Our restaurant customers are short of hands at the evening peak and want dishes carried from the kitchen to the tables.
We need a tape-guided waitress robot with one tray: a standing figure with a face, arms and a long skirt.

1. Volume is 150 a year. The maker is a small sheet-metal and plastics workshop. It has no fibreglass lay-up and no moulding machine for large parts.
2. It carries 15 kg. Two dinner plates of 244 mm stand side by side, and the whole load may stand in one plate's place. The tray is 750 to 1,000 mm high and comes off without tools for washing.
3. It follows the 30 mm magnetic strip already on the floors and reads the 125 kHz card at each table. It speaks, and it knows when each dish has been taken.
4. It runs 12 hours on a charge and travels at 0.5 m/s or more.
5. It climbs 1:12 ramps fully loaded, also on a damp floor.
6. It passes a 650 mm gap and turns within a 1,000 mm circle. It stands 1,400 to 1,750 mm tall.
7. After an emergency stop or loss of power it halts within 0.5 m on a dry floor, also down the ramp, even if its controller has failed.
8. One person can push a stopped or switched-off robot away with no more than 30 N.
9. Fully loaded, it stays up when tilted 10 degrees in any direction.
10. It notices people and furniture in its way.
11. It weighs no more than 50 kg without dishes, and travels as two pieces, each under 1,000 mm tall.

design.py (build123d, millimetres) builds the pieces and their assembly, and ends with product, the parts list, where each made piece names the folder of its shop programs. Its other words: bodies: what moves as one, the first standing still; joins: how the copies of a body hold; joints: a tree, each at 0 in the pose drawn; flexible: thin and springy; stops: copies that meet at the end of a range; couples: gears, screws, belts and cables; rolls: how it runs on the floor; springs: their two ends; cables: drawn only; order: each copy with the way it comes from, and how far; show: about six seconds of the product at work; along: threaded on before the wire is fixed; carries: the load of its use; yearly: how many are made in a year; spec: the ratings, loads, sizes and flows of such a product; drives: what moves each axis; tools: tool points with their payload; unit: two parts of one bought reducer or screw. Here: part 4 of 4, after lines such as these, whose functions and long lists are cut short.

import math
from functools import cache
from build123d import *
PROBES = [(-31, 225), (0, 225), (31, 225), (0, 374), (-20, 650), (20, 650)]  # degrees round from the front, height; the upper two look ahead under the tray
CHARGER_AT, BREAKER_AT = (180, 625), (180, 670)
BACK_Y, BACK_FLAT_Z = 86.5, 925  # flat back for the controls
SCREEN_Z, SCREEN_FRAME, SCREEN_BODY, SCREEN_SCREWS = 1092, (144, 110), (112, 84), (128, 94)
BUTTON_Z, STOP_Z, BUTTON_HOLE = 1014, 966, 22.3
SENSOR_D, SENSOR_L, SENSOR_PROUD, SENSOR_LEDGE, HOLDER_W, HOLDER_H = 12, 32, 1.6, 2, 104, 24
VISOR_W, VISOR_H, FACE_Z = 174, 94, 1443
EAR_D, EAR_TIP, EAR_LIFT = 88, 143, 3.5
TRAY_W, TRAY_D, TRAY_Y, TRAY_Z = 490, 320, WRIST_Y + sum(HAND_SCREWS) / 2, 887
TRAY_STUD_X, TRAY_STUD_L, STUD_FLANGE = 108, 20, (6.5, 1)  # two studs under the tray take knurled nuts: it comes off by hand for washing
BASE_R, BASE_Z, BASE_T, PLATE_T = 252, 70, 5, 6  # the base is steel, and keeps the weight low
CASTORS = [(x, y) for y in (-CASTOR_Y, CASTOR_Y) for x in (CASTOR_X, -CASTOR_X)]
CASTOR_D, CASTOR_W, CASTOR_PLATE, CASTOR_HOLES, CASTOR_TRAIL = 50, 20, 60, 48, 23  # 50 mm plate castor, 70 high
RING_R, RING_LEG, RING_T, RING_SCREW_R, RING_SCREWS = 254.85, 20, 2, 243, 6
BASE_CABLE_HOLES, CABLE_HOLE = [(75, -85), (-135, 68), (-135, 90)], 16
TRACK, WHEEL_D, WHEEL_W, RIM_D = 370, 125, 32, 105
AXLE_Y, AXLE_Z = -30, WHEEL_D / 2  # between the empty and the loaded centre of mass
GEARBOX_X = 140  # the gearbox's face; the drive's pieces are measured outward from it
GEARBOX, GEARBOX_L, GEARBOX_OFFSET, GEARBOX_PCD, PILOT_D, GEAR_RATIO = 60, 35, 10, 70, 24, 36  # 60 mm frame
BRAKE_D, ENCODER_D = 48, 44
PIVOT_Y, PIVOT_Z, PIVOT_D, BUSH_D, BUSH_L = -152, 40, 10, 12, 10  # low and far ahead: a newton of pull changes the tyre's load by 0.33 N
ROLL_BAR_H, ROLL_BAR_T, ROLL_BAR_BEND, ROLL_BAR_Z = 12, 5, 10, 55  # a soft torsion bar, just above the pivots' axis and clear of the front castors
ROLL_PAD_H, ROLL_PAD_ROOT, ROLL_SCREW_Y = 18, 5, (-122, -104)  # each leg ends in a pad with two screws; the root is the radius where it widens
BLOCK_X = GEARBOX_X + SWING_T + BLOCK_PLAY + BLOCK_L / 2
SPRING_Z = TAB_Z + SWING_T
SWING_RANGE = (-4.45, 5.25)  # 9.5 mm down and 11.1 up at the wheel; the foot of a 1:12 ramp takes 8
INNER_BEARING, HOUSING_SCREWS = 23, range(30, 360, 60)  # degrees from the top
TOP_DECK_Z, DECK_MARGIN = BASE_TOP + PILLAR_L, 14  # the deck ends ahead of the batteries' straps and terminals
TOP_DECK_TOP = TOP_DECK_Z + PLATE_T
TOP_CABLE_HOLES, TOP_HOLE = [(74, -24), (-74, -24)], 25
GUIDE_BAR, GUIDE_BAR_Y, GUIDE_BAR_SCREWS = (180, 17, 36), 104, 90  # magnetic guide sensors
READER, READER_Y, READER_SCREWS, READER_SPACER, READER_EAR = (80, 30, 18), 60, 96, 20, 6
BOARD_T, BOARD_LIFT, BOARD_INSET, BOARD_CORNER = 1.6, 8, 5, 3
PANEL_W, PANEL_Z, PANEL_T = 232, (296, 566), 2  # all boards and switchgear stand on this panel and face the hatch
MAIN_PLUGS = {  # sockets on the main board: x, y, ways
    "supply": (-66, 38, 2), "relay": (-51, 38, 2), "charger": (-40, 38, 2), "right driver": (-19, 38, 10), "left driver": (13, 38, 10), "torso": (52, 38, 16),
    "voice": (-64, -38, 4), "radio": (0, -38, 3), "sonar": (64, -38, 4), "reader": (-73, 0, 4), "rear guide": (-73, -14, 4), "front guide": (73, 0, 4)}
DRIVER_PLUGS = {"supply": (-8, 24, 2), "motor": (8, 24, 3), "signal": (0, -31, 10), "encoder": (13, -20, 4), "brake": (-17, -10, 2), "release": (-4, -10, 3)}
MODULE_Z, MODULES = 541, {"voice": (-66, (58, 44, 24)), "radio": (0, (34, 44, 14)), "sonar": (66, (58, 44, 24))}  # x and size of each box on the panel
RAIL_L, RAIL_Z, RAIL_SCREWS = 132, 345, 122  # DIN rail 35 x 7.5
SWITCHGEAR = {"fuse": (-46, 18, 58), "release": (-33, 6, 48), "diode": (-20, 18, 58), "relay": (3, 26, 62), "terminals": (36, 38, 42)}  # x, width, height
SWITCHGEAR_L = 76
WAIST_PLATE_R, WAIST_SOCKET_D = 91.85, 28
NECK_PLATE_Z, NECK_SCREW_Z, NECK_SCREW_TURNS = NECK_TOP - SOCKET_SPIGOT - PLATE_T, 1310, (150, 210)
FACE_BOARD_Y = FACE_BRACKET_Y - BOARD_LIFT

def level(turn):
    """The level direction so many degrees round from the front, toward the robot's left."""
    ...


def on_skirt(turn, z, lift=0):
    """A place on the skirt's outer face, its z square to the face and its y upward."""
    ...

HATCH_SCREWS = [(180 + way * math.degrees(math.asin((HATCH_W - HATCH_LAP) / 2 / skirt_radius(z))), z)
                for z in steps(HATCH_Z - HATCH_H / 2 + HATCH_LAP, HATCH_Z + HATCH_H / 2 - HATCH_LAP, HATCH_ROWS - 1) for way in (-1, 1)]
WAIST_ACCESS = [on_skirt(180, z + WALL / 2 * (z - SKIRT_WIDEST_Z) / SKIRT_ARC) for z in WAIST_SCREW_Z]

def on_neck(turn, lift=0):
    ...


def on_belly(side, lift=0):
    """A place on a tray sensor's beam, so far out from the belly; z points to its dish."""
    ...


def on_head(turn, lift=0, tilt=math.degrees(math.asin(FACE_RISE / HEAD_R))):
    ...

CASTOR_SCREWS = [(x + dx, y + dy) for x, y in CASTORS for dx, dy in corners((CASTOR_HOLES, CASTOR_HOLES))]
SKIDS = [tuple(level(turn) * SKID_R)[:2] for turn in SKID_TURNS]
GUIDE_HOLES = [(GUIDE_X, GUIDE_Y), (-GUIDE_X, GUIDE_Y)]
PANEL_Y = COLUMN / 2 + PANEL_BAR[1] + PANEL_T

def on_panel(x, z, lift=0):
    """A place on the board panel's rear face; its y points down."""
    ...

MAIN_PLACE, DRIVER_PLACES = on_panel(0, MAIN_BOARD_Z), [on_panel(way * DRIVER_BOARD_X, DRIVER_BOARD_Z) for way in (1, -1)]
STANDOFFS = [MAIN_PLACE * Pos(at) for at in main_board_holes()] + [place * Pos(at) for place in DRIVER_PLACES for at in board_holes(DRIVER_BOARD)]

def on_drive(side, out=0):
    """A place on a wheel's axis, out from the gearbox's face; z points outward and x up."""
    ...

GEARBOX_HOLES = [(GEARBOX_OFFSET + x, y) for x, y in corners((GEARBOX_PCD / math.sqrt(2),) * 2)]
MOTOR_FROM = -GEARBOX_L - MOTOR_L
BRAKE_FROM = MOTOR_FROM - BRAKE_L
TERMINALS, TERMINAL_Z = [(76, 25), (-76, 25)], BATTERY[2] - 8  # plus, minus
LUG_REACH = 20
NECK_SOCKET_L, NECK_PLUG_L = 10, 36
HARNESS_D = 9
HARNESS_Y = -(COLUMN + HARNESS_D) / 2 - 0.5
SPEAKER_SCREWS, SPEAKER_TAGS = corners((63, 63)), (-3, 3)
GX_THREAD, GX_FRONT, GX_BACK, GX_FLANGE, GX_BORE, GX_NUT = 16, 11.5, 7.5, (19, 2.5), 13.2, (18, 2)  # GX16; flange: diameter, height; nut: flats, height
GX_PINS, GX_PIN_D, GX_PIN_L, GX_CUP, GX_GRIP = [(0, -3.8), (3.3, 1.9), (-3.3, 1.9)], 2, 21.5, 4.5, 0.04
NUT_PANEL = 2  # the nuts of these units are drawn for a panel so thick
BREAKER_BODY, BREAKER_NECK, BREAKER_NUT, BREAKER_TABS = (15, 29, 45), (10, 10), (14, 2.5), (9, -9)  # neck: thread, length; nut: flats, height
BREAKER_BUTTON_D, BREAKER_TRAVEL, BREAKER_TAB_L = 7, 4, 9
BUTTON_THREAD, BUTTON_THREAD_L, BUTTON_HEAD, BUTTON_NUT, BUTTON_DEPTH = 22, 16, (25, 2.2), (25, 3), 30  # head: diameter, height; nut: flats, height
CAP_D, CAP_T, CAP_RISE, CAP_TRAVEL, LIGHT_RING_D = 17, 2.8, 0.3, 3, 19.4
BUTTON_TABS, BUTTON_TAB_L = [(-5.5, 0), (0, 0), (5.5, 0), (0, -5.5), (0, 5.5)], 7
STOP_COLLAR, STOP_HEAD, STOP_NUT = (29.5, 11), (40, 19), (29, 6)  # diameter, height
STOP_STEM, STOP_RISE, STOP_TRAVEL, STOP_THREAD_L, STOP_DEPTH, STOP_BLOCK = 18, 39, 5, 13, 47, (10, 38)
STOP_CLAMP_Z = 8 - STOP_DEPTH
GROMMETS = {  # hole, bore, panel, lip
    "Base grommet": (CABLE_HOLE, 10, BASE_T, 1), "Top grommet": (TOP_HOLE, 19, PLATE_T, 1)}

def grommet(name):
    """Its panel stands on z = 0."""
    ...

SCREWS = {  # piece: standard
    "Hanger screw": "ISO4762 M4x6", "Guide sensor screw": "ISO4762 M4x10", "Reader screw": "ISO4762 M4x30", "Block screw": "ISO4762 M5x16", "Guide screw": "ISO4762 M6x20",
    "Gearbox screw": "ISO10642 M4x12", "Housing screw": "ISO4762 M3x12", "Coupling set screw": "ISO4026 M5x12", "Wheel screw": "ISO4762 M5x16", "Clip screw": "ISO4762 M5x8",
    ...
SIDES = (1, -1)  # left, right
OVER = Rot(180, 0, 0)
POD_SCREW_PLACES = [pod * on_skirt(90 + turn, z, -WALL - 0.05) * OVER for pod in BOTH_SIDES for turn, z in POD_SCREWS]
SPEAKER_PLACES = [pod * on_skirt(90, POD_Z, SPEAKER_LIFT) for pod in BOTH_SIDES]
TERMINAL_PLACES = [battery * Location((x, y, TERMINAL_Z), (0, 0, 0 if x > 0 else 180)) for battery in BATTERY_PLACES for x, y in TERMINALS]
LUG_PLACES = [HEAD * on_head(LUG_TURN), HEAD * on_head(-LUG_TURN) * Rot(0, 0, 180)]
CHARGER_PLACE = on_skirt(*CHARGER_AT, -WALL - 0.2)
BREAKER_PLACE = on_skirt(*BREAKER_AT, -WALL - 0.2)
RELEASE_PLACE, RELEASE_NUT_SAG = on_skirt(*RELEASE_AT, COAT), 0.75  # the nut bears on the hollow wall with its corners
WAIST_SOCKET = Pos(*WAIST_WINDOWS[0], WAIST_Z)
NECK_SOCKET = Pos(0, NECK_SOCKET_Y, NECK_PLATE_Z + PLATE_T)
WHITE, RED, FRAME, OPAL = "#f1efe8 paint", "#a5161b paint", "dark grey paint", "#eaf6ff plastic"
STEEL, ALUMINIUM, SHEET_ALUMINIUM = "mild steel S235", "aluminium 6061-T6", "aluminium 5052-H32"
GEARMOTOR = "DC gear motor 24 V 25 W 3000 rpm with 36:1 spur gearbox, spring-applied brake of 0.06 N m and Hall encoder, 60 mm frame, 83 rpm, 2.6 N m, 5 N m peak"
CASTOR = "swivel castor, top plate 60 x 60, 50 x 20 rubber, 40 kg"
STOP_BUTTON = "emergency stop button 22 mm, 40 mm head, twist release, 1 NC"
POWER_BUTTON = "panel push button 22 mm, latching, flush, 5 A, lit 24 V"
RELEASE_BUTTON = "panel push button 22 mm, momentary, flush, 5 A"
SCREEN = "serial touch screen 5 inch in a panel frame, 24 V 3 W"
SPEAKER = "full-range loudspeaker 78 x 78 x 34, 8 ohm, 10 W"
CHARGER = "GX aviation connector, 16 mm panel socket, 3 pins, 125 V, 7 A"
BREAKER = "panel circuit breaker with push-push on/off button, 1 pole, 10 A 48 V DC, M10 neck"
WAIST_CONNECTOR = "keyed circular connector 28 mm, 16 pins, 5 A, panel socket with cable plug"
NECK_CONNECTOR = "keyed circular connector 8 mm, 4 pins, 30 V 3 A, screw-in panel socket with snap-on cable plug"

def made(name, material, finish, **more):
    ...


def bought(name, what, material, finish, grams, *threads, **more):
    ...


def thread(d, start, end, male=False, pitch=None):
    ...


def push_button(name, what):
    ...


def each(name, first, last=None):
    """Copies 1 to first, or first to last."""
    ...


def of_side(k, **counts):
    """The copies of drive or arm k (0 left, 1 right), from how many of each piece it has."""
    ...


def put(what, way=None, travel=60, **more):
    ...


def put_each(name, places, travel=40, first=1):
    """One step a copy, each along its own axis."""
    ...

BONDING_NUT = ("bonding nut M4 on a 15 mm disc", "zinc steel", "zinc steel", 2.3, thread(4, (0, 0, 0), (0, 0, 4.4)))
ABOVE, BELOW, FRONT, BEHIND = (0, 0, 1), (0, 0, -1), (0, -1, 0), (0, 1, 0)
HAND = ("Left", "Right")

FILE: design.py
STRIPS = {"Skirt": each("Lower skirt strip", 2) + each("Upper skirt strip", 2), "Torso": each("Flank strip", 2) + each("Shoulder strip", 2), "Head": ["Crown strip-1", *each("Jaw strip", 2)]}
DIFFUSERS = ["Left eye diffuser-1", "Right eye diffuser-1", "Mouth diffuser-1"]
RAIL_DEVICES = ["Fuse holder-1", "Release fuse-1", "Charging diode-1", "Motor relay-1", "Terminal block-1"]


def drive_steps(k):
    out, inward = (SIDES[k], 0, 0), (-SIDES[k], 0, 0)
    one = lambda name: f"{name}-{k + 1}"
    bearing = lambda n: [f"Bearing inner ring-{2 * k + n}", f"Bearing outer ring-{2 * k + n}"]
    return [
        {"group": f"hub {k + 1}", "steps": [
            put(one("Bearing housing")), put(bearing(1), out), put(one("Axle"), inward, 90), put(f"Bearing spacer-{2 * k + 1}", out, 70), put(bearing(2), out),
            put(one("Bore circlip"), out), put(f"Bearing spacer-{2 * k + 2}", out), put(one("Wheel key"), ABOVE)]},
        {"group": f"wheel {k + 1}", "steps": [put(one("Wheel centre")), put(one("Tyre"), out)]},
        {"group": f"motor {k + 1}", "steps": [
            put(of_side(k, Gearbox_case=1, Gearbox_shaft=1, Motor_case=1, Motor_armature=1, Motor_brake=1, Motor_encoder=1)), put(one("Coupling hub"), out), put(one("Coupling set screw"), ABOVE)]},
        {"group": f"drive {k + 1}", "steps": [
            put(f"{HAND[k]} swing arm-1"), put(f"@motor {k + 1}", inward), put(of_side(k, Gearbox_screw=4), out), put(one("Coupling disc"), out), put(f"@hub {k + 1}", out),
            put(of_side(k, Housing_screw=len(HOUSING_SCREWS)), out, 90), put(f"@wheel {k + 1}", out), put(one("Wheel washer"), out), put(one("Wheel screw"), out)]},
        {"group": f"block {k + 1}", "steps": [put(one("Pivot block")), put(f"Pivot bush-{2 * k + 1}", out), put(f"Pivot bush-{2 * k + 2}", inward), put(of_side(k, Block_dowel=2), ABOVE)]},
        put(f"@block {k + 1}", BELOW, 90), put(of_side(k, Block_screw=2), ABOVE), put(f"@drive {k + 1}", BELOW, 140), put(one("Pivot pin"), path=[[-48 * SIDES[k], 0, 0], [0, 0, -60]]), put(one("Pin clip"), BELOW)]


def roll_screw_steps(k):
    """They are tightened to 10 N m before the springs go in, with both arms against the base plate, so that the bar is untwisted on a level floor."""
    return [put(of_side(k, Roll_bar_screw=2), (SIDES[k], 0, 0), 100), put(of_side(k, Roll_bar_nut=2), path=[[-14 * SIDES[k], 0, 0], [0, 0, -70]])]


def spring_steps(k):
    return [put(f"Drive spring-{k + 1}", (SIDES[k], 0, 0), 100), put(f"Spring guide-{k + 1}", BELOW, 80), put(f"Guide screw-{k + 1}", BELOW, 90)]


def arm_steps(k):
    one = lambda name: f"{name}-{k + 1}"
    return [
        {"group": f"forearm {k + 1}", "steps": [put(one("Forearm shell A")), put([one("Elbow strip"), one("Crook strip")], (-1, 0, 0))]},
        {"group": f"arm {k + 1}", "steps": [
            put(one("Arm tube")), put(f"Arm former-{2 * k + 1}", ABOVE, 250), put(f"@forearm {k + 1}", (1, 0, 0), 80), put(one("Forearm shell B"), (-1, 0, 0), 80), put(one("Upper arm"), ABOVE, 250),
            put(f"Arm former-{2 * k + 2}", ABOVE, 80), put(f"{HAND[k]} hand-1", FRONT, 130), put(one("Tray rail"), ABOVE), put(of_side(k, Hand_screw=2), ABOVE, 70)]},
        put(f"@arm {k + 1}", BELOW, 380), put(one("Shoulder bolt"), BEHIND, 160), put(f"Hole plug-{k + 3}", BEHIND, 90)]


def pod_steps(k):
    inward = -SPEAKER_PLACES[k].z_axis.direction
    return [{"group": f"pod {k + 1}", "steps": [put(f"Speaker pod-{k + 1}"), put(of_side(k, Loudspeaker_frame=1, Loudspeaker_magnet=1, Loudspeaker_cone=1, Loudspeaker_terminals=1), inward), put(of_side(k, Speaker_screw=4), inward)]}, put(f"@pod {k + 1}", -inward)]


def lead(d, colour, *points, fast_to="chassis"):
    """A cable along straight runs between points, with round bends; its first end is on the body fast_to."""
    points, through = [Vector(p) for p in points], []
    ways = [(b - a).normalized() for a, b in zip(points, points[1:])]
    runs = [(b - a).length for a, b in zip(points, points[1:])]
    half_turns = [0, *(math.tan(math.radians(a.get_angle(b)) / 2) for a, b in zip(ways, ways[1:])), 0]
    fits = [run / max(a + b, 0.001) for run, a, b in zip(runs, half_turns, half_turns[1:])]
    through.append((points[0], ways[0]))
    for k in range(1, len(points) - 1):
        reach = min(6 * d, fits[k - 1], fits[k]) * half_turns[k]
        through += [(points[k] - ways[k - 1] * reach, ways[k - 1]), (points[k] + ways[k] * reach, ways[k])]
    through.append((points[-1], ways[-1]))
    through = [a for a, b in zip(through, through[1:]) if (a[0] - b[0]).length > 1] + through[-1:]
    return {"d": d, "finish": f"{colour} plastic", "through": [[fast_to if k == 0 else "chassis", [round(v, 2) for v in p], [round(v, 3) for v in way]] for k, (p, way) in enumerate(through)]}


def plug(board, spot, rise):
    """The last two points of a cable that comes square onto a socket of a board."""
    return [(board * Pos(spot[0], spot[1], BOARD_LIFT + z)).position for z in (rise, BOARD_T)]


def main_plug(name, rise=30):
    return plug(MAIN_PLACE, MAIN_PLUGS[name], rise)


def driver_plug(k, name, rise=30):
    return plug(DRIVER_PLACES[k], DRIVER_PLUGS[name], rise)


def clamp(name, end, across=0, lift=32, out=18):
    """The first two points of a wire that leaves a clamp of the switchgear, at its upper (-1) or lower (1) end."""
    return [on_panel(SWITCHGEAR[name][0] + across, RAIL_Z - end * (SWITCHGEAR_L / 2 + run), lift).position for run in (0, out)]


def riser(k, seat, end):
    """Up through the top deck's left (0) or right (1) grommet, in one of five seats, and round the panel's edge to a socket."""
    x, y, _ = Vector(TOP_CABLE_HOLES[k]) + level(SIDES[k] * (120 + 72 * seat)) * 5.5
    edge = SIDES[k] * (PANEL_W / 2 + 12)
    return [(x, y, TOP_DECK_Z - 30), (x, y, TOP_DECK_TOP + 20 + 12 * seat), (edge, y, end[0].Z), (edge, end[0].Y, end[0].Z), *end]


def leaving(place, z, out=20):
    """The first two points of a cable that leaves the back of a part along its axis."""
    return (place * Pos(0, 0, z)).position, (place * Pos(0, 0, z - out)).position


def breaker_lead(k, out):
    return leaving(BREAKER_PLACE * Pos(0, BREAKER_TABS[k]), -BREAKER_BODY[2] - BREAKER_TAB_L, out)


def charger_lead(pin, out):
    return leaving(CHARGER_PLACE * Pos(*GX_PINS[pin]), -GX_BACK - GX_CUP, out)


def release_lead(tab, across, out):
    return leaving(RELEASE_PLACE * Pos(BUTTON_TABS[tab][0], across), -BUTTON_DEPTH - BUTTON_TAB_L, out)


def speaker_leads(k):
    """Red and black, side by side, from the tags to the voice module."""
    side = SIDES[k]
    return [lead(2, colour, *leaving(SPEAKER_PLACES[k] * Pos(tag, -30), -21.5, 40), (side * 170, side * tag - 70, 380), *module_port("voice", side * 12 + tag))
            for tag, colour in zip(SPEAKER_TAGS, ("red", "black"))]


def battery_lead(k, out=22):
    return [(TERMINAL_PLACES[k] * Pos(LUG_REACH + run, 0, 3)).position for run in (0, out)]

def module_port(name, across):
    """From the front, over the panel's upper edge and down to a module's socket."""
    x, z = MODULES[name][0] + across, MODULE_Z + MODULES[name][1][1] / 2
    return (x, -45, z + 25), (x, PANEL_Y + 12, z + 25), (x, PANEL_Y + 12, z)


def module_lead(name):
    x, size = MODULES[name]
    return lead(3.5, "grey", *[on_panel(x, MODULE_Z, lift).position for lift in (size[2], BOARD_LIFT + 36)], *main_plug(name, 36))


def waist_lead(x, y, rise=25):
    return [(WAIST_SOCKET * Pos(x, y, z)).position for z in (22, 22 + rise)]


def tray_lead(side):
    return lead(2.5, "black", *waist_lead(4 * side, -7, 16), *leaving(on_belly(side, SENSOR_PROUD), -SENSOR_L)[::-1])


def motor_leads(k):
    """Motor, brake and encoder; the loop under the deck gives with the suspension."""
    outlets = (("motor", 4.5, "black", MOTOR_FROM + 8, GEARBOX - 2), ("brake", 3, "blue", BRAKE_FROM + 6, BRAKE_D), ("encoder", 3.5, "grey", BRAKE_FROM - 5, ENCODER_D))
    return [lead(d, colour, *[(on_drive(SIDES[k], out) * Pos(GEARBOX_OFFSET + size / 2 + rise, 0, 0)).position for rise in (0, 30)], (SIDES[k] * (GEARBOX_X + out), AXLE_Y + 40, 180),
                 *riser(k, seat, driver_plug(k, name, 44)), fast_to=f"{HAND[k].lower()} swing") for seat, (name, d, colour, out, size) in enumerate(outlets)]


product = {
    "name": "Tape-guided waitress robot with one tray",
    "yearly": 150,
    "pieces": {
        **made("Base plate", STEEL, "zinc steel"), **made("Top deck", ALUMINIUM, "aluminium"), **made("Board panel", SHEET_ALUMINIUM, "aluminium"),
        **made("Sensor hanger", SHEET_ALUMINIUM, "aluminium"), **made("Face bracket", SHEET_ALUMINIUM, "aluminium"),
        **made("Pillar", ALUMINIUM, "aluminium"), **made("Tip skid", ALUMINIUM, "black paint"), **made("Coupling hub", ALUMINIUM, "aluminium"), **made("Coupling disc", "acetal (POM)", "black plastic"),
        **made("Battery clip", STEEL, "zinc steel"), **made("Battery strap", STEEL, "zinc steel"), **made("Skirt ring", STEEL, "zinc steel"),
        **made("Left swing arm", STEEL, "zinc steel"), **made("Right swing arm", STEEL, "zinc steel"), **made("Roll bar", "steel C45", "zinc steel"), **made("Pivot block", ALUMINIUM, "aluminium"),
        **made("Pivot pin", "steel C45", "blackened steel"), **made("Spring guide", "free-cutting steel 11SMnPb30", "zinc steel"), **made("Drive spring", "spring steel", "blackened steel"),
        **made("Bearing housing", ALUMINIUM, "aluminium"), **made("Axle", "steel C45", "blackened steel"), **made("Bearing spacer", "free-cutting steel 11SMnPb30", "blackened steel"),
        **made("Wheel centre", ALUMINIUM, "aluminium"), **made("Wheel washer", STEEL, "zinc steel"), **made("Tyre", "rubber NR", "dark grey rubber"),
        **made("Column foot", STEEL, FRAME), **made("Column", STEEL, FRAME), **made("Column flange", STEEL, FRAME), **made("Waist plate", STEEL, FRAME), **made("Spine", STEEL, FRAME),
        **made("Shoulder bar", STEEL, FRAME), **made("Neck post", STEEL, FRAME), **made("Neck plate", STEEL, FRAME), **made("Arm tube", STEEL, "zinc steel"),
        **made("Shoulder socket", STEEL, FRAME), **made("Panel bar", STEEL, FRAME), **made("Waist cushion", "foam", "grey rubber"),
        **made("Tray rail", ALUMINIUM, "aluminium"), **made("Tray", "stainless steel 304", "stainless steel"), **made("Sensor holder", "resin", "white plastic"),
        **made("Skirt front", "ABS", WHITE), **made("Skirt rear", "ABS", WHITE), **made("Hatch", "ABS", WHITE), **made("Speaker pod", "resin", "black plastic"),
        **made("Torso front", "ABS", WHITE), **made("Torso rear", "ABS", WHITE), **made("Collar", "resin", WHITE, inside=RED),
        **made("Left sleeve", "resin", RED), **made("Right sleeve", "resin", RED), **made("Upper arm", "ABS", WHITE), **made("Arm former", "ABS", "white plastic"),
        **made("Forearm shell A", "ABS", WHITE), **made("Forearm shell B", "ABS", WHITE), **made("Left hand", "resin", WHITE), **made("Right hand", "resin", WHITE),
        **made("Head socket", "ABS", "white plastic"), **made("Head front", "ABS", WHITE), **made("Head rear", "ABS", WHITE), **made("Ear cap", "resin", WHITE),
        **made("Visor", "acrylic", "#2a56d8 clear"), **made("Face mask", "resin", "#0e2a72 paint"), **made("Visor lug", "resin", "black plastic"),
        **made("Left eye diffuser", "resin", OPAL), **made("Right eye diffuser", "resin", OPAL), **made("Mouth diffuser", "resin", OPAL),
        **{name: piece for place in ("Lower skirt", "Upper skirt", "Flank", "Shoulder", "Elbow", "Crook", "Crown", "Jaw") for name, piece in made(f"{place} strip", "ABS", "white plastic").items()},
        **made("Main board", "FR4", "green plastic"), **made("Driver board", "FR4", "green plastic"), **made("Face board", "FR4", "black plastic"),
        **bought("Gearbox case", GEARMOTOR, "aluminium", "grey paint", 330, *[thread(4, (x, y, 0), (x, y, -12)) for x, y in GEARBOX_HOLES]),
        **bought("Gearbox shaft", GEARMOTOR, "steel", "bright steel", 70), **bought("Motor case", GEARMOTOR, "steel", "black paint", 480),
        **bought("Motor armature", GEARMOTOR, "steel", "copper", 290), **bought("Motor brake", GEARMOTOR, "steel", "zinc steel", 170), **bought("Motor encoder", GEARMOTOR, "pa6", "black plastic", 30),
        **bought("Castor plate", CASTOR, "zinc steel", "zinc steel", 86), **bought("Castor fork", CASTOR, "zinc steel", "zinc steel", 93), **bought("Castor wheel", CASTOR, "rubber", "grey", 33),
        **bought("Pivot bush", "flanged plain bush 10 x 12 x 10, flange 18, plastic", "filled pa6 with solid lubricant", "dark grey plastic", 0.7),
        **bought("Bore circlip", "bore circlip DIN 472 32 x 1.2, groove 33.7 x 1.3", "spring steel", "blackened spring steel", 2.3, flexible=True),
        **{name: {"bought": f"rubber grommet for a {hole} mm hole, {hole} x {bore}, {panel} mm panel", "material": "rubber", "finish": "black rubber", "flexible": True,
                  "grams": round(grommet(name).volume * 0.0012, 1)} for name, (hole, bore, panel, _) in GROMMETS.items()},
        **bought("Wheel key", "parallel key DIN6885 A 5 x 5 x 10, steel C45", "steel C45", "bright steel", 1.75),
        **bought("Battery", "sealed lead-acid battery 12 V 22 Ah, 181 x 77 x 167, M5 terminals", "ABS", "black plastic", 6000, *[thread(5, (x, y, TERMINAL_Z), (x, y, TERMINAL_Z - 10)) for x, y in TERMINALS]),
        **bought("Strap pad", "self-adhesive EPDM foam strip 20 x 8 x 150", "foam", "black rubber", 3),
        **bought("Ring terminal", "crimp ring terminal M5 for 2.5 mm2", "copper", "tin", 2),
        **bought("Guide sensor", "magnetic guide sensor, 16 points, RS-485, 24 V 1 W", "aluminium", "blue plastic", 150, *[thread(4, (x * GUIDE_BAR_SCREWS / 2, 0, 0), (x * GUIDE_BAR_SCREWS / 2, 10, 0)) for x in SIDES]),
        **bought("Card reader", "RFID card reader 125 kHz, RS-485, 24 V 1 W", "ABS", "grey plastic", 70), **bought("Reader spacer", "spacer sleeve 4.3 x 8 x 20, nylon", "pa6", "white plastic", 0.8),
        **bought("Voice module", "MP3 voice module with 2 x 5 W amplifier, 24 V", "ABS", "grey plastic", 70), **bought("Radio receiver", "remote control receiver 2.4 GHz, serial, 5 V 0.2 W", "ABS", "grey plastic", 25),
        **bought("Sonar controller", "ultrasonic ranging controller, 8 channels, each with a near limit, RS-485, 24 V 1 W", "ABS", "black plastic", 60),
        **bought("Ultrasonic probe", "sealed ultrasonic sensor probe 40 kHz, snaps into a 19 mm hole", "ABS", "black plastic", 12),
        **bought("Tray sensor", "diffuse laser sensor 12 mm, class 1, with background suppression, range 20 to 300 mm, sealed, 5 V", "ABS", "#f1efe8 plastic", 6),
        **bought("Tray stud", "weld stud M5 x 20, ISO 13918 PT, stainless A2", "stainless steel 304", "stainless steel", 2.7, thread(5, (0, 0, 2), (0, 0, TRAY_STUD_L), True)),
        **bought("Tray nut", "knurled nut M5, high type, DIN 466, stainless A2", "stainless steel 304", "stainless steel", 14, thread(5, (0, 0, 0), (0, 0, 11.5))),
        **bought("Ring screw", "hex flange bolt M5 x 10, class 8.8, zinc plated, DIN 6921", "zinc steel", "zinc steel", 4.5, thread(5, (0, 0, 0), (0, 0, -10), True)),
        **bought("Waist nut", "blind rivet nut M6, small head 10 x 0.5, sheet 0.5-3, steel", "zinc steel", "zinc steel", 3.4, thread(6, (0, 0, -7), (0, 0, -14))),
        **bought("Hole plug", "hole plug 13 mm, flat head 16.5, panel 0.8 to 3.2", "pa66", "#f1efe8 plastic", 0.71),
        **bought("Loudspeaker frame", SPEAKER, "zinc steel", "zinc steel", 112), **bought("Loudspeaker magnet", SPEAKER, "hard ferrite", "black ferrite", 62),
        **bought("Loudspeaker cone", SPEAKER, "paper", "black paper", 3, flexible=True), **bought("Loudspeaker terminals", SPEAKER, "tinned brass on fibre board", "tin", 0.52),
        **bought("DIN rail", f"DIN rail 35 x 7.5 x {RAIL_L}, EN 60715", "zinc steel", "zinc steel", 45), **bought("Fuse holder", "DIN rail fuse holder 10 x 38 with 15 A fuse, clip-on", "pa6", "white plastic", 65),
        **bought("Release fuse", "DIN rail fuse terminal, 6 mm wide, with 1 A fuse, clip-on", "pa6", "grey plastic", 18),
        **bought("Breaker body", BREAKER, "pa6", "black plastic", 26, thread(BREAKER_NECK[0], (0, 0, 0), (0, 0, BREAKER_NECK[1]), True, 1)), **bought("Breaker button", BREAKER, "pa6", "black plastic", 0.6),
        **bought("Breaker nut", BREAKER, "nickel brass", "nickel", 2, thread(BREAKER_NECK[0], (0, 0, 0), (0, 0, BREAKER_NUT[1]), pitch=1)),
        **bought("Charging diode", "blocking diode 10 A 100 V with 5 A fuse, in a clip-on DIN rail case", "pa6", "grey plastic", 45),
        **bought("Motor relay", "changeover relay 16 A, coil 24 V 0.9 W, on a clip-on DIN socket", "pa6", "orange plastic", 90),
        **bought("Terminal block", "DIN rail terminal block, 3 rails of 6 ways, 32 A, clip-on", "pa6", "grey plastic", 80),
        **bought("Charging socket", CHARGER, "zinc alloy, nickel plated", "nickel", 9.6, thread(GX_THREAD, (0, 0, 0), (0, 0, GX_FRONT), True, 1)),
        **bought("Charging socket insert", CHARGER, "phenolic", "black plastic", 1.2), **bought("Charging socket pins", CHARGER, "brass, silver plated", "brass", 1.36),
        **bought("Charging socket nut", CHARGER, "brass, nickel plated", "nickel", 1.4, thread(GX_THREAD, (0, 0, NUT_PANEL), (0, 0, NUT_PANEL + GX_NUT[1]), pitch=1)),
        **bought("Waist socket", WAIST_CONNECTOR, "pa6", "black plastic", 22, thread(WAIST_SOCKET_D, (0, 0, 0), (0, 0, 14), True, 1)),
        **bought("Waist socket nut", WAIST_CONNECTOR, "pa6", "black plastic", 3, thread(WAIST_SOCKET_D, (0, 0, 0), (0, 0, 4), pitch=1)), **bought("Waist plug", WAIST_CONNECTOR, "pa6", "black plastic", 35),
        **bought("Neck socket", NECK_CONNECTOR, "nickel brass", "nickel", 5, thread(8, (0, 0, 0), (0, 0, -NECK_SOCKET_L), True, 1)), **bought("Neck plug", NECK_CONNECTOR, "pa6", "black plastic", 4),
        **bought("Screen case", SCREEN, "ABS", "black plastic", 220), **bought("Screen glass", SCREEN, "glass", "#1c2fb0 plastic", 35),
        **push_button("Power button", POWER_BUTTON), **push_button("Release button", RELEASE_BUTTON),
        **bought("Stop button body", STOP_BUTTON, "pa6", "yellow plastic", 14, thread(BUTTON_THREAD, (0, 0, -STOP_THREAD_L), (0, 0, -0.5), True, 1.5)), **bought("Stop button head", STOP_BUTTON, "pa6", "red plastic", 14),
        **bought("Stop button nut", STOP_BUTTON, "pa6", "grey plastic", 4, thread(BUTTON_THREAD, (0, 0, -NUT_PANEL), (0, 0, -NUT_PANEL - STOP_NUT[1]), pitch=1.5)), **bought("Stop button contacts", STOP_BUTTON, "pa6", "grey plastic", 17),
        **bought("Cable tie", "cable tie 200 x 4.8", "pa6", "black plastic", 1.3, flexible=True),
        **bought("Hatch nut", *BONDING_NUT), **bought("Screen nut", *BONDING_NUT), **bought("Visor nut", *BONDING_NUT),
        **bought("Dinner plate", "deep dinner plate 244 mm", "porcelain", "#f4f1e4 plastic", 560, prop=True), **bought("Scarf", "neck scarf, a knotted band of polyester satin", "fabric", "#7377b8 fabric", 25),
        **{name: {"bought": standard} for name, standard in SCREWS.items()},
        **{name: {"bought": SCREWS[name], "finish": "blackened steel"} for name in ("Visor screw", "Screen screw")},
        **{name: {"bought": "ISO7040 M6"} for name in ("Castor nut", "Foot nut", "Roll bar nut")},
        "Pin clip": {"bought": "DIN6799 8"}, "Block dowel": {"bought": "ISO2338 4x12"}, "Castor stud": {"bought": "STUD M6x16"}, "Skid stud": {"bought": "STUD M6x16"},
        "Panel nut": {"bought": "CLINCH M4"}, "Ring nut": {"bought": "CLINCH M5"}, "Guide nut": {"bought": "CLINCH M6"},
        "Bearing inner ring": {"bought": "BEARING 6002"}, "Bearing outer ring": {"bought": "BEARING 6002"},
        "Deck standoff": {"bought": "STANDOFF M3x10"}, "Face standoff": {"bought": "STANDOFF M3x10"},
    },
    "bodies": {
        "chassis": ["Base plate-1"],
        **{f"{HAND[k].lower()} swing": [f"{HAND[k]} swing arm-1", *of_side(k, Pivot_pin=1, Pin_clip=1, Gearbox_case=1, Motor_case=1, Motor_brake=1, Motor_encoder=1, Gearbox_screw=4, Bearing_housing=1,
                                                                           Housing_screw=len(HOUSING_SCREWS), Bearing_outer_ring=2, Bore_circlip=1, Roll_bar_screw=2, Roll_bar_nut=2)] for k in (0, 1)},
        **{f"{HAND[k].lower()} wheel": of_side(k, Axle=1, Gearbox_shaft=1, Coupling_hub=1, Coupling_disc=1, Coupling_set_screw=1, Bearing_inner_ring=2, Bearing_spacer=2, Wheel_key=1,
                                               Wheel_centre=1, Tyre=1, Wheel_washer=1, Wheel_screw=1) for k in (0, 1)},
        **{f"{HAND[k].lower()} armature": of_side(k, Motor_armature=1) for k in (0, 1)},
        **{f"castor {part} {k}": [f"Castor {part}-{k}"] for part in ("fork", "wheel") for k in range(1, 5)},
        "stop head": ["Stop button head-1"], "power cap": ["Power button cap-1"], "breaker button": ["Breaker button-1"], "release cap": ["Release button cap-1"],
    },
    # Screws in the drives, the suspension and the frame that have no lock nut are set with medium threadlocker, which is not drawn
    "joins": [
        # The bushes are sold oversize and close to their bore when pressed in; they are drawn as fitted
        *[[f"Pivot bush-{k + 1}", f"Pivot block-{k // 2 + 1}", "press"] for k in range(4)],
        *[[f"Bearing inner ring-{k + 1}", f"Axle-{k // 2 + 1}", "press"] for k in range(4)],
        *[[f"Bearing outer ring-{k + 1}", f"Bearing housing-{k // 2 + 1}", "press"] for k in range(4)],
        *[[f"Tyre-{k}", f"Wheel centre-{k}", "overmould"] for k in (1, 2)],
        *[[copy, "Board panel-1", "press"] for copy in each("Deck standoff", len(STANDOFFS)) + each("Panel nut", 8)], *[[copy, "Face bracket-1", "press"] for copy in each("Face standoff", 4)],
        *[[copy, "Skirt ring-1", "press"] for copy in each("Ring nut", RING_SCREWS)],
        *[[copy, "Base plate-1", "press"] for copy in each("Castor stud", len(CASTOR_SCREWS)) + each("Skid stud", len(SKIDS)) + each("Guide nut", 2)],
        *[[f"Block dowel-{k + 1}", f"Pivot block-{k // 2 + 1}", "press"] for k in range(4)],
        *[[copy, "Spine-1", "crimp"] for copy in each("Waist nut", 2)],
        *[[copy, "DIN rail-1", "clamp"] for copy in RAIL_DEVICES],
        # MIG fillet welds
        ["Column-1", "Column foot-1", "weld"], ["Column-1", "Column flange-1", "weld"], ["Spine-1", "Waist plate-1", "weld"], ["Spine-1", "Shoulder bar-1", "weld"],
        ["Neck post-1", "Shoulder bar-1", "weld"], ["Neck post-1", "Neck plate-1", "weld"],
        *[[copy, "Column-1", "weld"] for copy in each("Panel bar", 2)], *[[copy, "Shoulder bar-1", "weld"] for copy in each("Shoulder socket", 2)],
        # capacitor discharge welds, which leave the tray's floor smooth and closed
        *[[copy, "Tray-1", "weld"] for copy in each("Tray stud", 2)],
        # self-adhesive pads, and the ties of the torso's harness
        *[[f"Strap pad-{k}", f"Battery strap-{k}", "glue"] for k in (1, 2)], ["Waist cushion-1", "Column flange-1", "glue"], *[[copy, "Column-1", "tie"] for copy in each("Cable tie", 2)],
        # Methacrylate adhesive on bare faces. The maker fills and paints skirt, torso, head and arms after bonding; here each piece carries its own coat
        *[[f"{shell} front-1", f"{shell} rear-1", "glue"] for shell in ("Skirt", "Torso", "Head")],
        *[[f"{shell} {half}-1", copy, "glue"] for half in ("front", "rear") for shell, strips in STRIPS.items() for copy in strips],
        *[[f"Forearm shell {half}-{k}", f"{strip} strip-{k}", "glue"] for half in "AB" for strip in ("Elbow", "Crook") for k in (1, 2)],
        *[[f"{shell} {half}-1", core, "glue"] for half in ("front", "rear") for shell, core in (("Skirt", "Skirt ring-1"), ("Torso", "Waist plate-1"), ("Torso", "Neck plate-1"), ("Head", "Head socket-1"))],
        *[[f"Torso {half}-1", copy, "glue"] for half in ("front", "rear") for copy in ("Collar-1", "Left sleeve-1", "Right sleeve-1")],
        *[[f"Head {half}-1", copy, "glue"] for half in ("front", "rear") for copy in each("Ear cap", 2)],
        *[[copy, "Skirt front-1", "snap"] for copy in each("Ultrasonic probe", len(PROBES))],
        *[[copy, wall, "snap"] for copy, wall in zip(each("Hole plug", 4), ("Skirt rear-1", "Skirt rear-1", "Left sleeve-1", "Right sleeve-1"))],
        *[[copy, "Skirt rear-1", "glue"] for copy in each("Hatch nut", len(HATCH_SCREWS))], *[[copy, "Head front-1", "glue"] for copy in each("Visor nut", 2)],
        ["Charging socket insert-1", "Charging socket-1", "press"], ["Charging socket pins-1", "Charging socket insert-1", "press"],
        *[[copy, "Torso rear-1", "glue"] for copy in each("Screen nut", 4)], ["Screen glass-1", "Screen case-1", "glue"],
        ["Sensor holder-1", "Torso front-1", "glue"], *[[copy, "Sensor holder-1", "glue"] for copy in each("Tray sensor", 2)],
        ["Face mask-1", "Visor-1", "glue"], *[[copy, "Face mask-1", "glue"] for copy in DIFFUSERS],
        *[[a, b, "glue"] for k in (0, 1) for a, b in (
            (f"Forearm shell A-{k + 1}", f"Forearm shell B-{k + 1}"),
            (f"Forearm shell A-{k + 1}", f"Arm former-{2 * k + 1}"), (f"Forearm shell B-{k + 1}", f"Arm former-{2 * k + 1}"), (f"Upper arm-{k + 1}", f"Arm former-{2 * k + 1}"),
            (f"Upper arm-{k + 1}", f"Arm former-{2 * k + 2}"), (f"Arm tube-{k + 1}", f"Arm former-{2 * k + 1}"), (f"Arm tube-{k + 1}", f"Arm former-{2 * k + 2}"))],
        *[[copy, "Tray-1", "rests"] for copy in each("Dinner plate", 2)], *[["Scarf-1", f"Torso {half}-1", "tie"] for half in ("front", "rear")],
    ],
    "joints": [
        *[joint for side, name in zip(SIDES, ("left", "right")) for joint in (
            {"name": f"{name} suspension", "type": "hinge", "on": "chassis", "moves": f"{name} swing", "at": [side * BLOCK_X, PIVOT_Y, PIVOT_Z], "axis": [1, 0, 0], "range": list(SWING_RANGE)},
            {"name": f"{name} wheel", "type": "hinge", "on": f"{name} swing", "moves": f"{name} wheel", "at": [side * TRACK / 2, AXLE_Y, AXLE_Z], "axis": [1, 0, 0]},
            {"name": f"{name} motor", "type": "hinge", "on": f"{name} swing", "moves": f"{name} armature", "at": [side * (GEARBOX_X - GEARBOX_L), AXLE_Y, AXLE_Z + GEARBOX_OFFSET], "axis": [1, 0, 0]})],
        *[joint for k, (x, y) in enumerate(CASTORS, 1) for joint in (
            {"name": f"castor swivel {k}", "type": "hinge", "on": "chassis", "moves": f"castor fork {k}", "at": [x, y, BASE_Z], "axis": [0, 0, 1]},
            {"name": f"castor roll {k}", "type": "hinge", "on": f"castor fork {k}", "moves": f"castor wheel {k}", "at": [x, y + CASTOR_TRAIL, CASTOR_D / 2], "axis": [1, 0, 0]})],
        {"name": "emergency stop", "type": "slide", "on": "chassis", "moves": "stop head", "at": [0, BACK_Y, STOP_Z], "axis": [0, -1, 0], "range": [0, STOP_TRAVEL]},
        {"name": "power button", "type": "slide", "on": "chassis", "moves": "power cap", "at": [0, BACK_Y, BUTTON_Z], "axis": [0, -1, 0], "range": [0, CAP_TRAVEL]},
        {"name": "breaker", "type": "slide", "on": "chassis", "moves": "breaker button", "at": list(BREAKER_PLACE.position), "axis": list(-BREAKER_PLACE.z_axis.direction), "range": [0, BREAKER_TRAVEL]},
        {"name": "brake release", "type": "slide", "on": "chassis", "moves": "release cap", "at": list(RELEASE_PLACE.position), "axis": list(-RELEASE_PLACE.z_axis.direction), "range": [0, CAP_TRAVEL]},
    ],
    "stops": [{"joint": f"{HAND[k].lower()} suspension", "at": at, "between": [f"{HAND[k]} swing arm-1", other]} for k in (0, 1) for at, other in zip(SWING_RANGE, (f"Spring guide-{k + 1}", "Base plate-1"))],
    "springs": [{"copy": f"Drive spring-{k + 1}", "from": [f"{HAND[k].lower()} swing", [*GUIDE_HOLES[k], SPRING_Z]], "to": ["chassis", [*GUIDE_HOLES[k], BASE_Z]]} for k in (0, 1)]
    + [{"copy": "Roll bar-1", "from": ["left swing", [GEARBOX_X, ROLL_SCREW_Y[1], ROLL_BAR_Z]], "to": ["right swing", [-GEARBOX_X, ROLL_SCREW_Y[1], ROLL_BAR_Z]]}],
    # The gearbox has two more wheels between the pinion and its last one, which are left out
    "couples": [{"follows": f"{HAND[k].lower()} motor", "drive": f"{HAND[k].lower()} wheel", "ratio": GEAR_RATIO, "between": [f"Motor armature-{k + 1}", f"Gearbox shaft-{k + 1}"], "unit": True} for k in (0, 1)],
    # 2.6 N m at the rated 1.9 A gives 83 N of pull: 18 N roll the loaded robot, and a 1:12 ramp takes 49 more; wet tyres (friction 0.3) pass 67 N. Top speed is 0.54 m/s.
    # The drivers limit the current to 3.4 A (147 N); from a stand, the loaded front castors take 110 N over an edge of 2 mm and 140 N over one of 3.
    # The brakes close without current and give 2 x 0.06 x 36 N m, 69 N: 1.4 times the pull of that ramp.
    # From top speed they stop the loaded robot and its armatures within 0.15 m on the level (1.0 m/s2), and within 0.35 m down the ramp.
    "drives": [{"joint": f"{HAND[k].lower()} wheel", "by": [f"Motor case-{k + 1}", f"Motor armature-{k + 1}"], "rated": 2.6, "peak": 3.4, "speed": 500, "brake": True} for k in (0, 1)],
    "rolls": {"along": [0, -1, 0], "wheels": [["left wheel", "Tyre-1"], ["right wheel", "Tyre-2"], *[[f"castor roll {k}", f"Castor wheel-{k}"] for k in range(1, 5)]]},
    # With the full load, 60 kg stand 498 high and 121 behind the front castors. The rear castors stay down to 42 N m, or 39 with the whole load on one dish; down the ramp, the controller's stop
    # at 0.4 m/s2 asks 36 N m and the brakes' 37. Sideways it leans 1 degree at 35 N m. On its skids it stands a tilt of 12 degrees any way, and of 11 with the whole load on one dish.
    "tools": [{"on": "Tray-1", "at": [0, TRAY_Y, TRAY_Z], "payload_kg": 15}],
    "carries": [{"on": ["Tray-1"], "newtons": 147}],
    # Rails
    #   battery, 24 V 22 Ah: two blocks in series, 15 A fuse, 10 A breaker (the main switch, in the skirt's back), terminal block; 2.5 mm2.
    #   charger, 29 V 4 A: socket, 5 A fuse and blocking diode, then the battery's side of the breaker. It charges with the robot switched off, and the socket's pins are dead.
    #   motors, 24 V 7 A peak: terminal block, motor relay, terminal block, one 1 mm2 pair to each driver board (DRV8874, a 6 A bridge limited to 3.4 A).
    #   brake release, 24 V 0.35 A: the battery's side of the breaker, 1 A fuse, release button, one blue wire to each driver board, and back by the board's minus.
    #   logic, 24 V 1.6 A: terminal block, main board, power button, back to the main board; it feeds screen, face, voice, sonar, guide sensors, reader and the stop button's line.
    #   5 V 0.4 A: step-down converter on the main board; it feeds the controller, the encoders, the radio and the tray sensors.
    # Loads and inputs
    #   each motor: its driver board, black lead. Each encoder, and each driver's current and fault: through the driver board's signal lead to the main board.
    #   each brake, 24 V 4 W: blue lead from its driver board, between the stop button's line and a transistor that the controller switches.
    #   stop button: through the torso harness; its line feeds the motor relay's coil, both brakes' coils and the bridges' wake inputs, so it cuts the drives and closes the brakes.
    #   release button: while it is held both brakes lift, also switched off, stopped or at the battery's cut-off, and 13 N roll the empty robot, besides the friction of gearboxes and motors; it feeds neither relay nor bridges.
    #   guide sensors, card reader and sonar controller: the main board's RS-485 bus. Probes: the sonar controller. Loudspeakers: the voice module.
    #   screen, tray sensors and power button: the waist connector and the torso harness; the face board likewise, through the neck connector.
    #   the charging socket's third pin: a clamped input of the main board, which then blocks driving.
    # A lead is drawn as one round cable, whatever its cores; the small plugs at its ends and its slack for service are left out
    "cables": [
        lead(4, "red", *battery_lead(2), (118, 160, 287), (-46, 110, 287), *clamp("fuse", 1, out=20)[::-1]),
        lead(4, "black", *battery_lead(3), (-118, 150, 262), (122, 150, 262), *battery_lead(0, 26)[::-1]),
        lead(4, "black", *battery_lead(1, 26), (-122, 100, 275), (48, 100, 281), *clamp("terminals", 1, 12, out=24)[::-1]),
        lead(4, "red", *clamp("fuse", -1, -3, out=12), (-49, 100, 395), (-100, 100, 440), (-100, 100, 600), *breaker_lead(0, 30)[::-1]),
        lead(4, "red", *breaker_lead(1, 22), (100, 100, 600), (100, 100, 440), (48, 100, 395), *clamp("terminals", -1, 12, out=12)[::-1]),
        lead(3, "red", *clamp("terminals", 1, -12, 12, 14), *clamp("relay", 1, 0, 12, 14)[::-1]),
        lead(3, "orange", *clamp("relay", -1, 0, 22, 14), *clamp("terminals", -1, -12, 22, 14)[::-1]),
        lead(3, "red", *charger_lead(1, 26), (-108, 108, 580), (-108, 108, 294), (-20, 90, 294), *clamp("diode", 1, out=13)[::-1]),
        lead(3, "red", *clamp("diode", -1, 0, 14, 12), *clamp("fuse", -1, 0, 14, 12)[::-1]),
        lead(3, "black", *charger_lead(2, 26), (108, 108, 580), (108, 108, 294), (40, 90, 294), *clamp("terminals", 1, 4, out=13)[::-1]),
        lead(2.5, "yellow", *charger_lead(0, 20), (-94, 108, 570), (-94, 108, 450), *main_plug("charger", 46)),
        lead(4.5, "orange", *clamp("terminals", 1, 14, 20, 16), (83, 80, 291), *driver_plug(0, "supply", 48)),
        lead(4.5, "orange", *clamp("terminals", 1, -6, 22, 15), (-70, PANEL_Y + 22, 292), (-99, 70, 292), *driver_plug(1, "supply", 26)),
        lead(4, "red", *clamp("terminals", -1, 0, out=22), (-66, 66, 410), *main_plug("supply", 22)),
        lead(3, "blue", *clamp("relay", -1, -8, 22, 16), *main_plug("relay", 24)),
        lead(2.5, "red", *clamp("fuse", -1, 3, 34, 9), *clamp("release", -1, 0, 22, 9)[::-1]),
        lead(2.5, "red", *clamp("release", 1, out=8), (-86, 124, 299), (-86, 124, 590), *release_lead(2, 0, 16)[::-1]),
        *[lead(2, "blue", *release_lead(1, side, 26), (side * 78, 116, 560), (side * 78, 116, 340), *driver_plug(k, "release", 24)) for k, side in enumerate(SIDES)],
        *motor_leads(0), *motor_leads(1),
        *[lead(5, "grey", *driver_plug(k, "signal", 54)[::-1], *main_plug(f"{HAND[k].lower()} driver", 54)) for k in (0, 1)],
        lead(4, "black", (75, -GUIDE_BAR_Y, 45), *[(*BASE_CABLE_HOLES[0], z) for z in (45, 130)], *riser(0, 4, main_plug("front guide"))),
        lead(4, "black", (-READER[0] / 2, READER_Y + 8, 37), *[(*BASE_CABLE_HOLES[1], z) for z in (37, 120)], (-130, 0, 190), *riser(1, 4, main_plug("reader"))),
        lead(4, "black", (-75, GUIDE_BAR_Y, 45), (-75, BASE_CABLE_HOLES[2][1], 45), *[(*BASE_CABLE_HOLES[2], z) for z in (45, 130)], (-150, -40, 170), *riser(1, 3, main_plug("rear guide"))),
        *[module_lead(name) for name in MODULES],
        *[lead(3, "black", *leaving(on_skirt(*at), -18, 30), (x + 66, -160, 420), *module_port("sonar", x)) for at, x in zip(PROBES, (-18, -6, 18, 6))],
        *[lead(3, "black", *leaving(on_skirt(*at), -18, 30), (x + 66, -120, 600), *module_port("sonar", x)) for at, x in zip(PROBES[4:], (-24, 24))],
        *speaker_leads(0), *speaker_leads(1),
        # the harness's bight lets its plug rise through the column's flange as the upper body is lifted off
        lead(HARNESS_D, "black", *main_plug("torso", 36)[::-1], (145, 68, 424), (145, -56, 424), (0, HARNESS_Y, 450), (0, HARNESS_Y, 760), (-70, -50, 760), (-70, -80, 630), (52, -70, 630),
             *leaving(WAIST_SOCKET, -58, 36)[::-1]),
        lead(4, "grey", *waist_lead(6, 4), (48, 20, 1000), (40, 26, SCREEN_Z), (40, BACK_Y - 26, SCREEN_Z)),
        lead(4, "red", *waist_lead(0, 7), (32, 25, BUTTON_Z), (0, 25, BUTTON_Z), (0, BACK_Y - BUTTON_DEPTH - BUTTON_TAB_L, BUTTON_Z)),
        lead(4, "yellow", *waist_lead(-6, 3, 16), (36, 45, 918), (0, BACK_Y + STOP_CLAMP_Z, 918), (0, BACK_Y + STOP_CLAMP_Z, STOP_Z - STOP_BLOCK[1] / 2)),
        lead(4, "grey", *waist_lead(0, 0), (30, 0, 1060), (22, 26, 1110), *leaving(NECK_SOCKET, -NECK_SOCKET_L, 130)[::-1]),
        lead(4, "grey", *leaving(NECK_SOCKET, NECK_PLUG_L, -50), (0, 80, 1430), (0, 50, 1515), (0, -15, 1505), (0, -15, FACE_Z), (0, FACE_BOARD_Y, FACE_Z)),
        tray_lead(1), tray_lead(-1),
    ],
    "order": [
        put("Base plate-1"), put(each("Castor stud", len(CASTOR_SCREWS)) + each("Skid stud", len(SKIDS)), ABOVE), put(each("Guide nut", 2), ABOVE), put(each("Base grommet", len(BASE_CABLE_HOLES)), ABOVE),
        *[put([f"Castor {part}-{k}" for part in ("plate", "fork", "wheel")], BELOW, 80) for k in range(1, 5)],
        *[put(each("Castor nut", 16)[first::2], path=[[0, 0, -12], [way * 10, 0, 0], [0, 0, -70]]) for first, way in ((0, -1), (1, 1))],
        *[step for k, way in ((0, BEHIND), (1, FRONT)) for step in (
            {"group": f"guide {k + 1}", "steps": [put(f"Sensor hanger-{k + 1}"), put(f"Guide sensor-{k + 1}", [-v for v in way]), put(of_side(k, Guide_sensor_screw=2), way)]}, put(f"@guide {k + 1}", BELOW, 80))],
        put(each("Hanger screw", 4), BELOW, 80), put(each("Reader spacer", 2), BELOW, 80), put("Card reader-1", BELOW), put(each("Reader screw", 2), BELOW, 90),
        *drive_steps(0), *drive_steps(1), put("Roll bar-1", path=[[0, 14, 0], [0, 0, -70]]), *roll_screw_steps(0), *roll_screw_steps(1),
        *spring_steps(0), *spring_steps(1), put(each("Tip skid", len(SKIDS)), BELOW, 80),
        put(each("Battery clip", 6), ABOVE, 100), put(each("Clip screw", 6), ABOVE, 100), put("Battery-1", ABOVE, 100), put("Battery-2", ABOVE, 180),
        *[step for k in (1, 2) for step in ({"group": f"strap {k}", "steps": [put(f"Battery strap-{k}"), put(f"Strap pad-{k}", BELOW, 180)]}, put(f"@strap {k}", ABOVE, 180))],
        put(each("Strap screw", 4), ABOVE, 180), put(each("Ring terminal", 4), ABOVE), put(each("Terminal screw", 4), ABOVE),
        put(each("Pillar", 4), ABOVE, 190), put(each("Pillar screw", 4), BELOW, 100),
        {"group": "column", "steps": [put("Column foot-1"), put("Column-1", ABOVE), put(each("Panel bar", 2), BEHIND), put("Column flange-1", ABOVE), put("Waist cushion-1", in_place="opened")]},
        {"group": "top deck", "steps": [put("Top deck-1"), put(each("Top grommet", 2), ABOVE), put("@column", ABOVE, 100), put(each("Foot screw", 4), ABOVE), put(each("Foot nut", 4), BELOW)]},

        put("@top deck", ABOVE), put(each("Deck screw", 4), ABOVE), put(each("Cable tie", 2), in_place="tied"),
        {"group": "switchgear", "steps": [put("DIN rail-1"), *[put(copy, (1, 0, 0), RAIL_L) for copy in RAIL_DEVICES]]},
        {"group": "panel", "steps": [
            put("Board panel-1"), put(each("Deck standoff", len(STANDOFFS)), FRONT), put(each("Panel nut", 8), FRONT), put("@switchgear", BEHIND),
            put(each("Rail screw", 2), BEHIND, 90), put(["Main board-1", *each("Driver board", 2)], BEHIND, 90), put(each("Board screw", len(STANDOFFS)), BEHIND, 90),
            put(["Voice module-1", "Radio receiver-1", "Sonar controller-1"], BEHIND, 90), put(each("Module screw", 6), BEHIND, 90)]},
        put("@panel", BEHIND, 250), put(each("Panel screw", 4), BEHIND, 250),
        {"group": "ring", "steps": [put("Skirt ring-1"), put(each("Ring nut", RING_SCREWS), ABOVE)]},
        {"group": "skirt back", "steps": [
            put("Skirt rear-1"), *put_each("Hatch nut", [on_skirt(*at) * OVER for at in HATCH_SCREWS]),
            put(["Charging socket-1", "Charging socket insert-1", "Charging socket pins-1"], -on_skirt(*CHARGER_AT).z_axis.direction), put("Charging socket nut-1", on_skirt(*CHARGER_AT).z_axis.direction),
            put(["Breaker body-1", "Breaker button-1"], -BREAKER_PLACE.z_axis.direction), put("Breaker nut-1", BREAKER_PLACE.z_axis.direction),
            put(["Release button body-1", "Release button cap-1"], RELEASE_PLACE.z_axis.direction), put("Release button nut-1", -RELEASE_PLACE.z_axis.direction)]},
        {"group": "skirt", "steps": [
            put("Skirt front-1"), put(STRIPS["Skirt"], BEHIND), *put_each("Ultrasonic probe", [on_skirt(*at) for at in PROBES]), put("@ring", BEHIND, 300), put("@skirt back", BEHIND, 300),
            *pod_steps(0), *pod_steps(1), *put_each("Pod screw", POD_SCREW_PLACES)]},
        put("@skirt", ABOVE, 900), put(each("Ring screw", RING_SCREWS), BELOW, 90),
        {"group": "torso back", "steps": [
            put("Torso rear-1"), put(each("Screen nut", 4), FRONT, 100),
            put(["Power button body-1", "Power button cap-1"], BEHIND), put("Power button nut-1", FRONT, 100),
            put(["Stop button body-1", "Stop button head-1"], BEHIND), put("Stop button nut-1", FRONT, 100), put("Stop button contacts-1", FRONT, 100)]},
        {"group": "chest", "steps": [
            put("Torso front-1"), put(STRIPS["Torso"], BEHIND), put("Sensor holder-1", BEHIND, 100), *put_each("Tray sensor", [on_belly(side) for side in SIDES])]},
        {"group": "upper frame", "steps": [
            put("Spine-1"), put("Waist plate-1", BELOW, 130), put("Shoulder bar-1", ABOVE), put(each("Shoulder socket", 2), BELOW, 400), put("Neck post-1", ABOVE), put("Neck plate-1", ABOVE)]},
        {"group": "upper body", "steps": [
            put("@upper frame"), put(each("Waist nut", 2), BEHIND, 100), put("Neck socket-1", ABOVE), put("Waist socket-1", BELOW, 130), put("Waist socket nut-1", ABOVE), put("@chest", FRONT, 130),
            put("@torso back", BEHIND, 180), *[put(f"{HAND[k]} sleeve-1", (SIDES[k], 0, 0), 100) for k in (0, 1)], put("Collar-1", ABOVE, 150), *arm_steps(0), *arm_steps(1), put("Waist plug-1", BELOW, 110)]},
        put("@upper body", ABOVE, 120), put(each("Waist screw", 2), BEHIND, 270), *put_each("Hole plug", WAIST_ACCESS),
        put(["Screen case-1", "Screen glass-1"], BEHIND), put(each("Screen screw", 4), BEHIND),
        put("Hatch-1", BEHIND, 120), *put_each("Hatch screw", [on_skirt(*at) for at in HATCH_SCREWS]),
        {"group": "face", "steps": [put("Head front-1"), put(STRIPS["Head"], BEHIND), *put_each("Visor nut", [place * OVER for place in LUG_PLACES])]},
        {"group": "bracket", "steps": [put("Face bracket-1"), put(each("Face standoff", 4), BEHIND, 90)]},
        {"group": "head", "steps": [
            put("Head socket-1"), put("@bracket", ABOVE), put(each("Bracket screw", 2), ABOVE, 160), put("@face", FRONT, 140), put("Head rear-1", BEHIND, 140),
            *put_each("Ear cap", [on_head(turn, tilt=EAR_LIFT) for turn in (90, -90)])]},
        put("Neck plug-1", ABOVE), put("@head", ABOVE), *put_each("Neck screw", [on_neck(turn) for turn in NECK_SCREW_TURNS], 90),
        put("Face board-1", FRONT, 90), put(each("Face board screw", 4), FRONT, 90),
        {"group": "visor", "steps": [put("Face mask-1"), put(DIFFUSERS, FRONT), put("Visor-1", FRONT)]},
        put("@visor", FRONT, 70), *put_each("Visor lug", LUG_PLACES), *put_each("Visor screw", LUG_PLACES),
        {"group": "tray", "steps": [put("Tray-1"), put(each("Tray stud", 2), BELOW)]},
        put("@tray", path=[[0, 0, 30], [0, -TRAY_D, 0]]), put(each("Tray nut", 2), BELOW), put("Scarf-1", in_place="tied"), put("Dinner plate-1", ABOVE), put("Dinner plate-2", ABOVE),
    ],
    "show": [{"move": {"power button": CAP_TRAVEL}, "seconds": 0.3}, {"light": True, "seconds": 0.4}, {"move": {"roll": 700}, "seconds": 2.5}, {"light": True, "seconds": 1}, {"move": {"roll": 0}, "seconds": 2.5}],
    "spec": {"size": [None, None, 1560], "grams": 41100, "volts": 24, "watts": 38, "run_hours": 12},
}
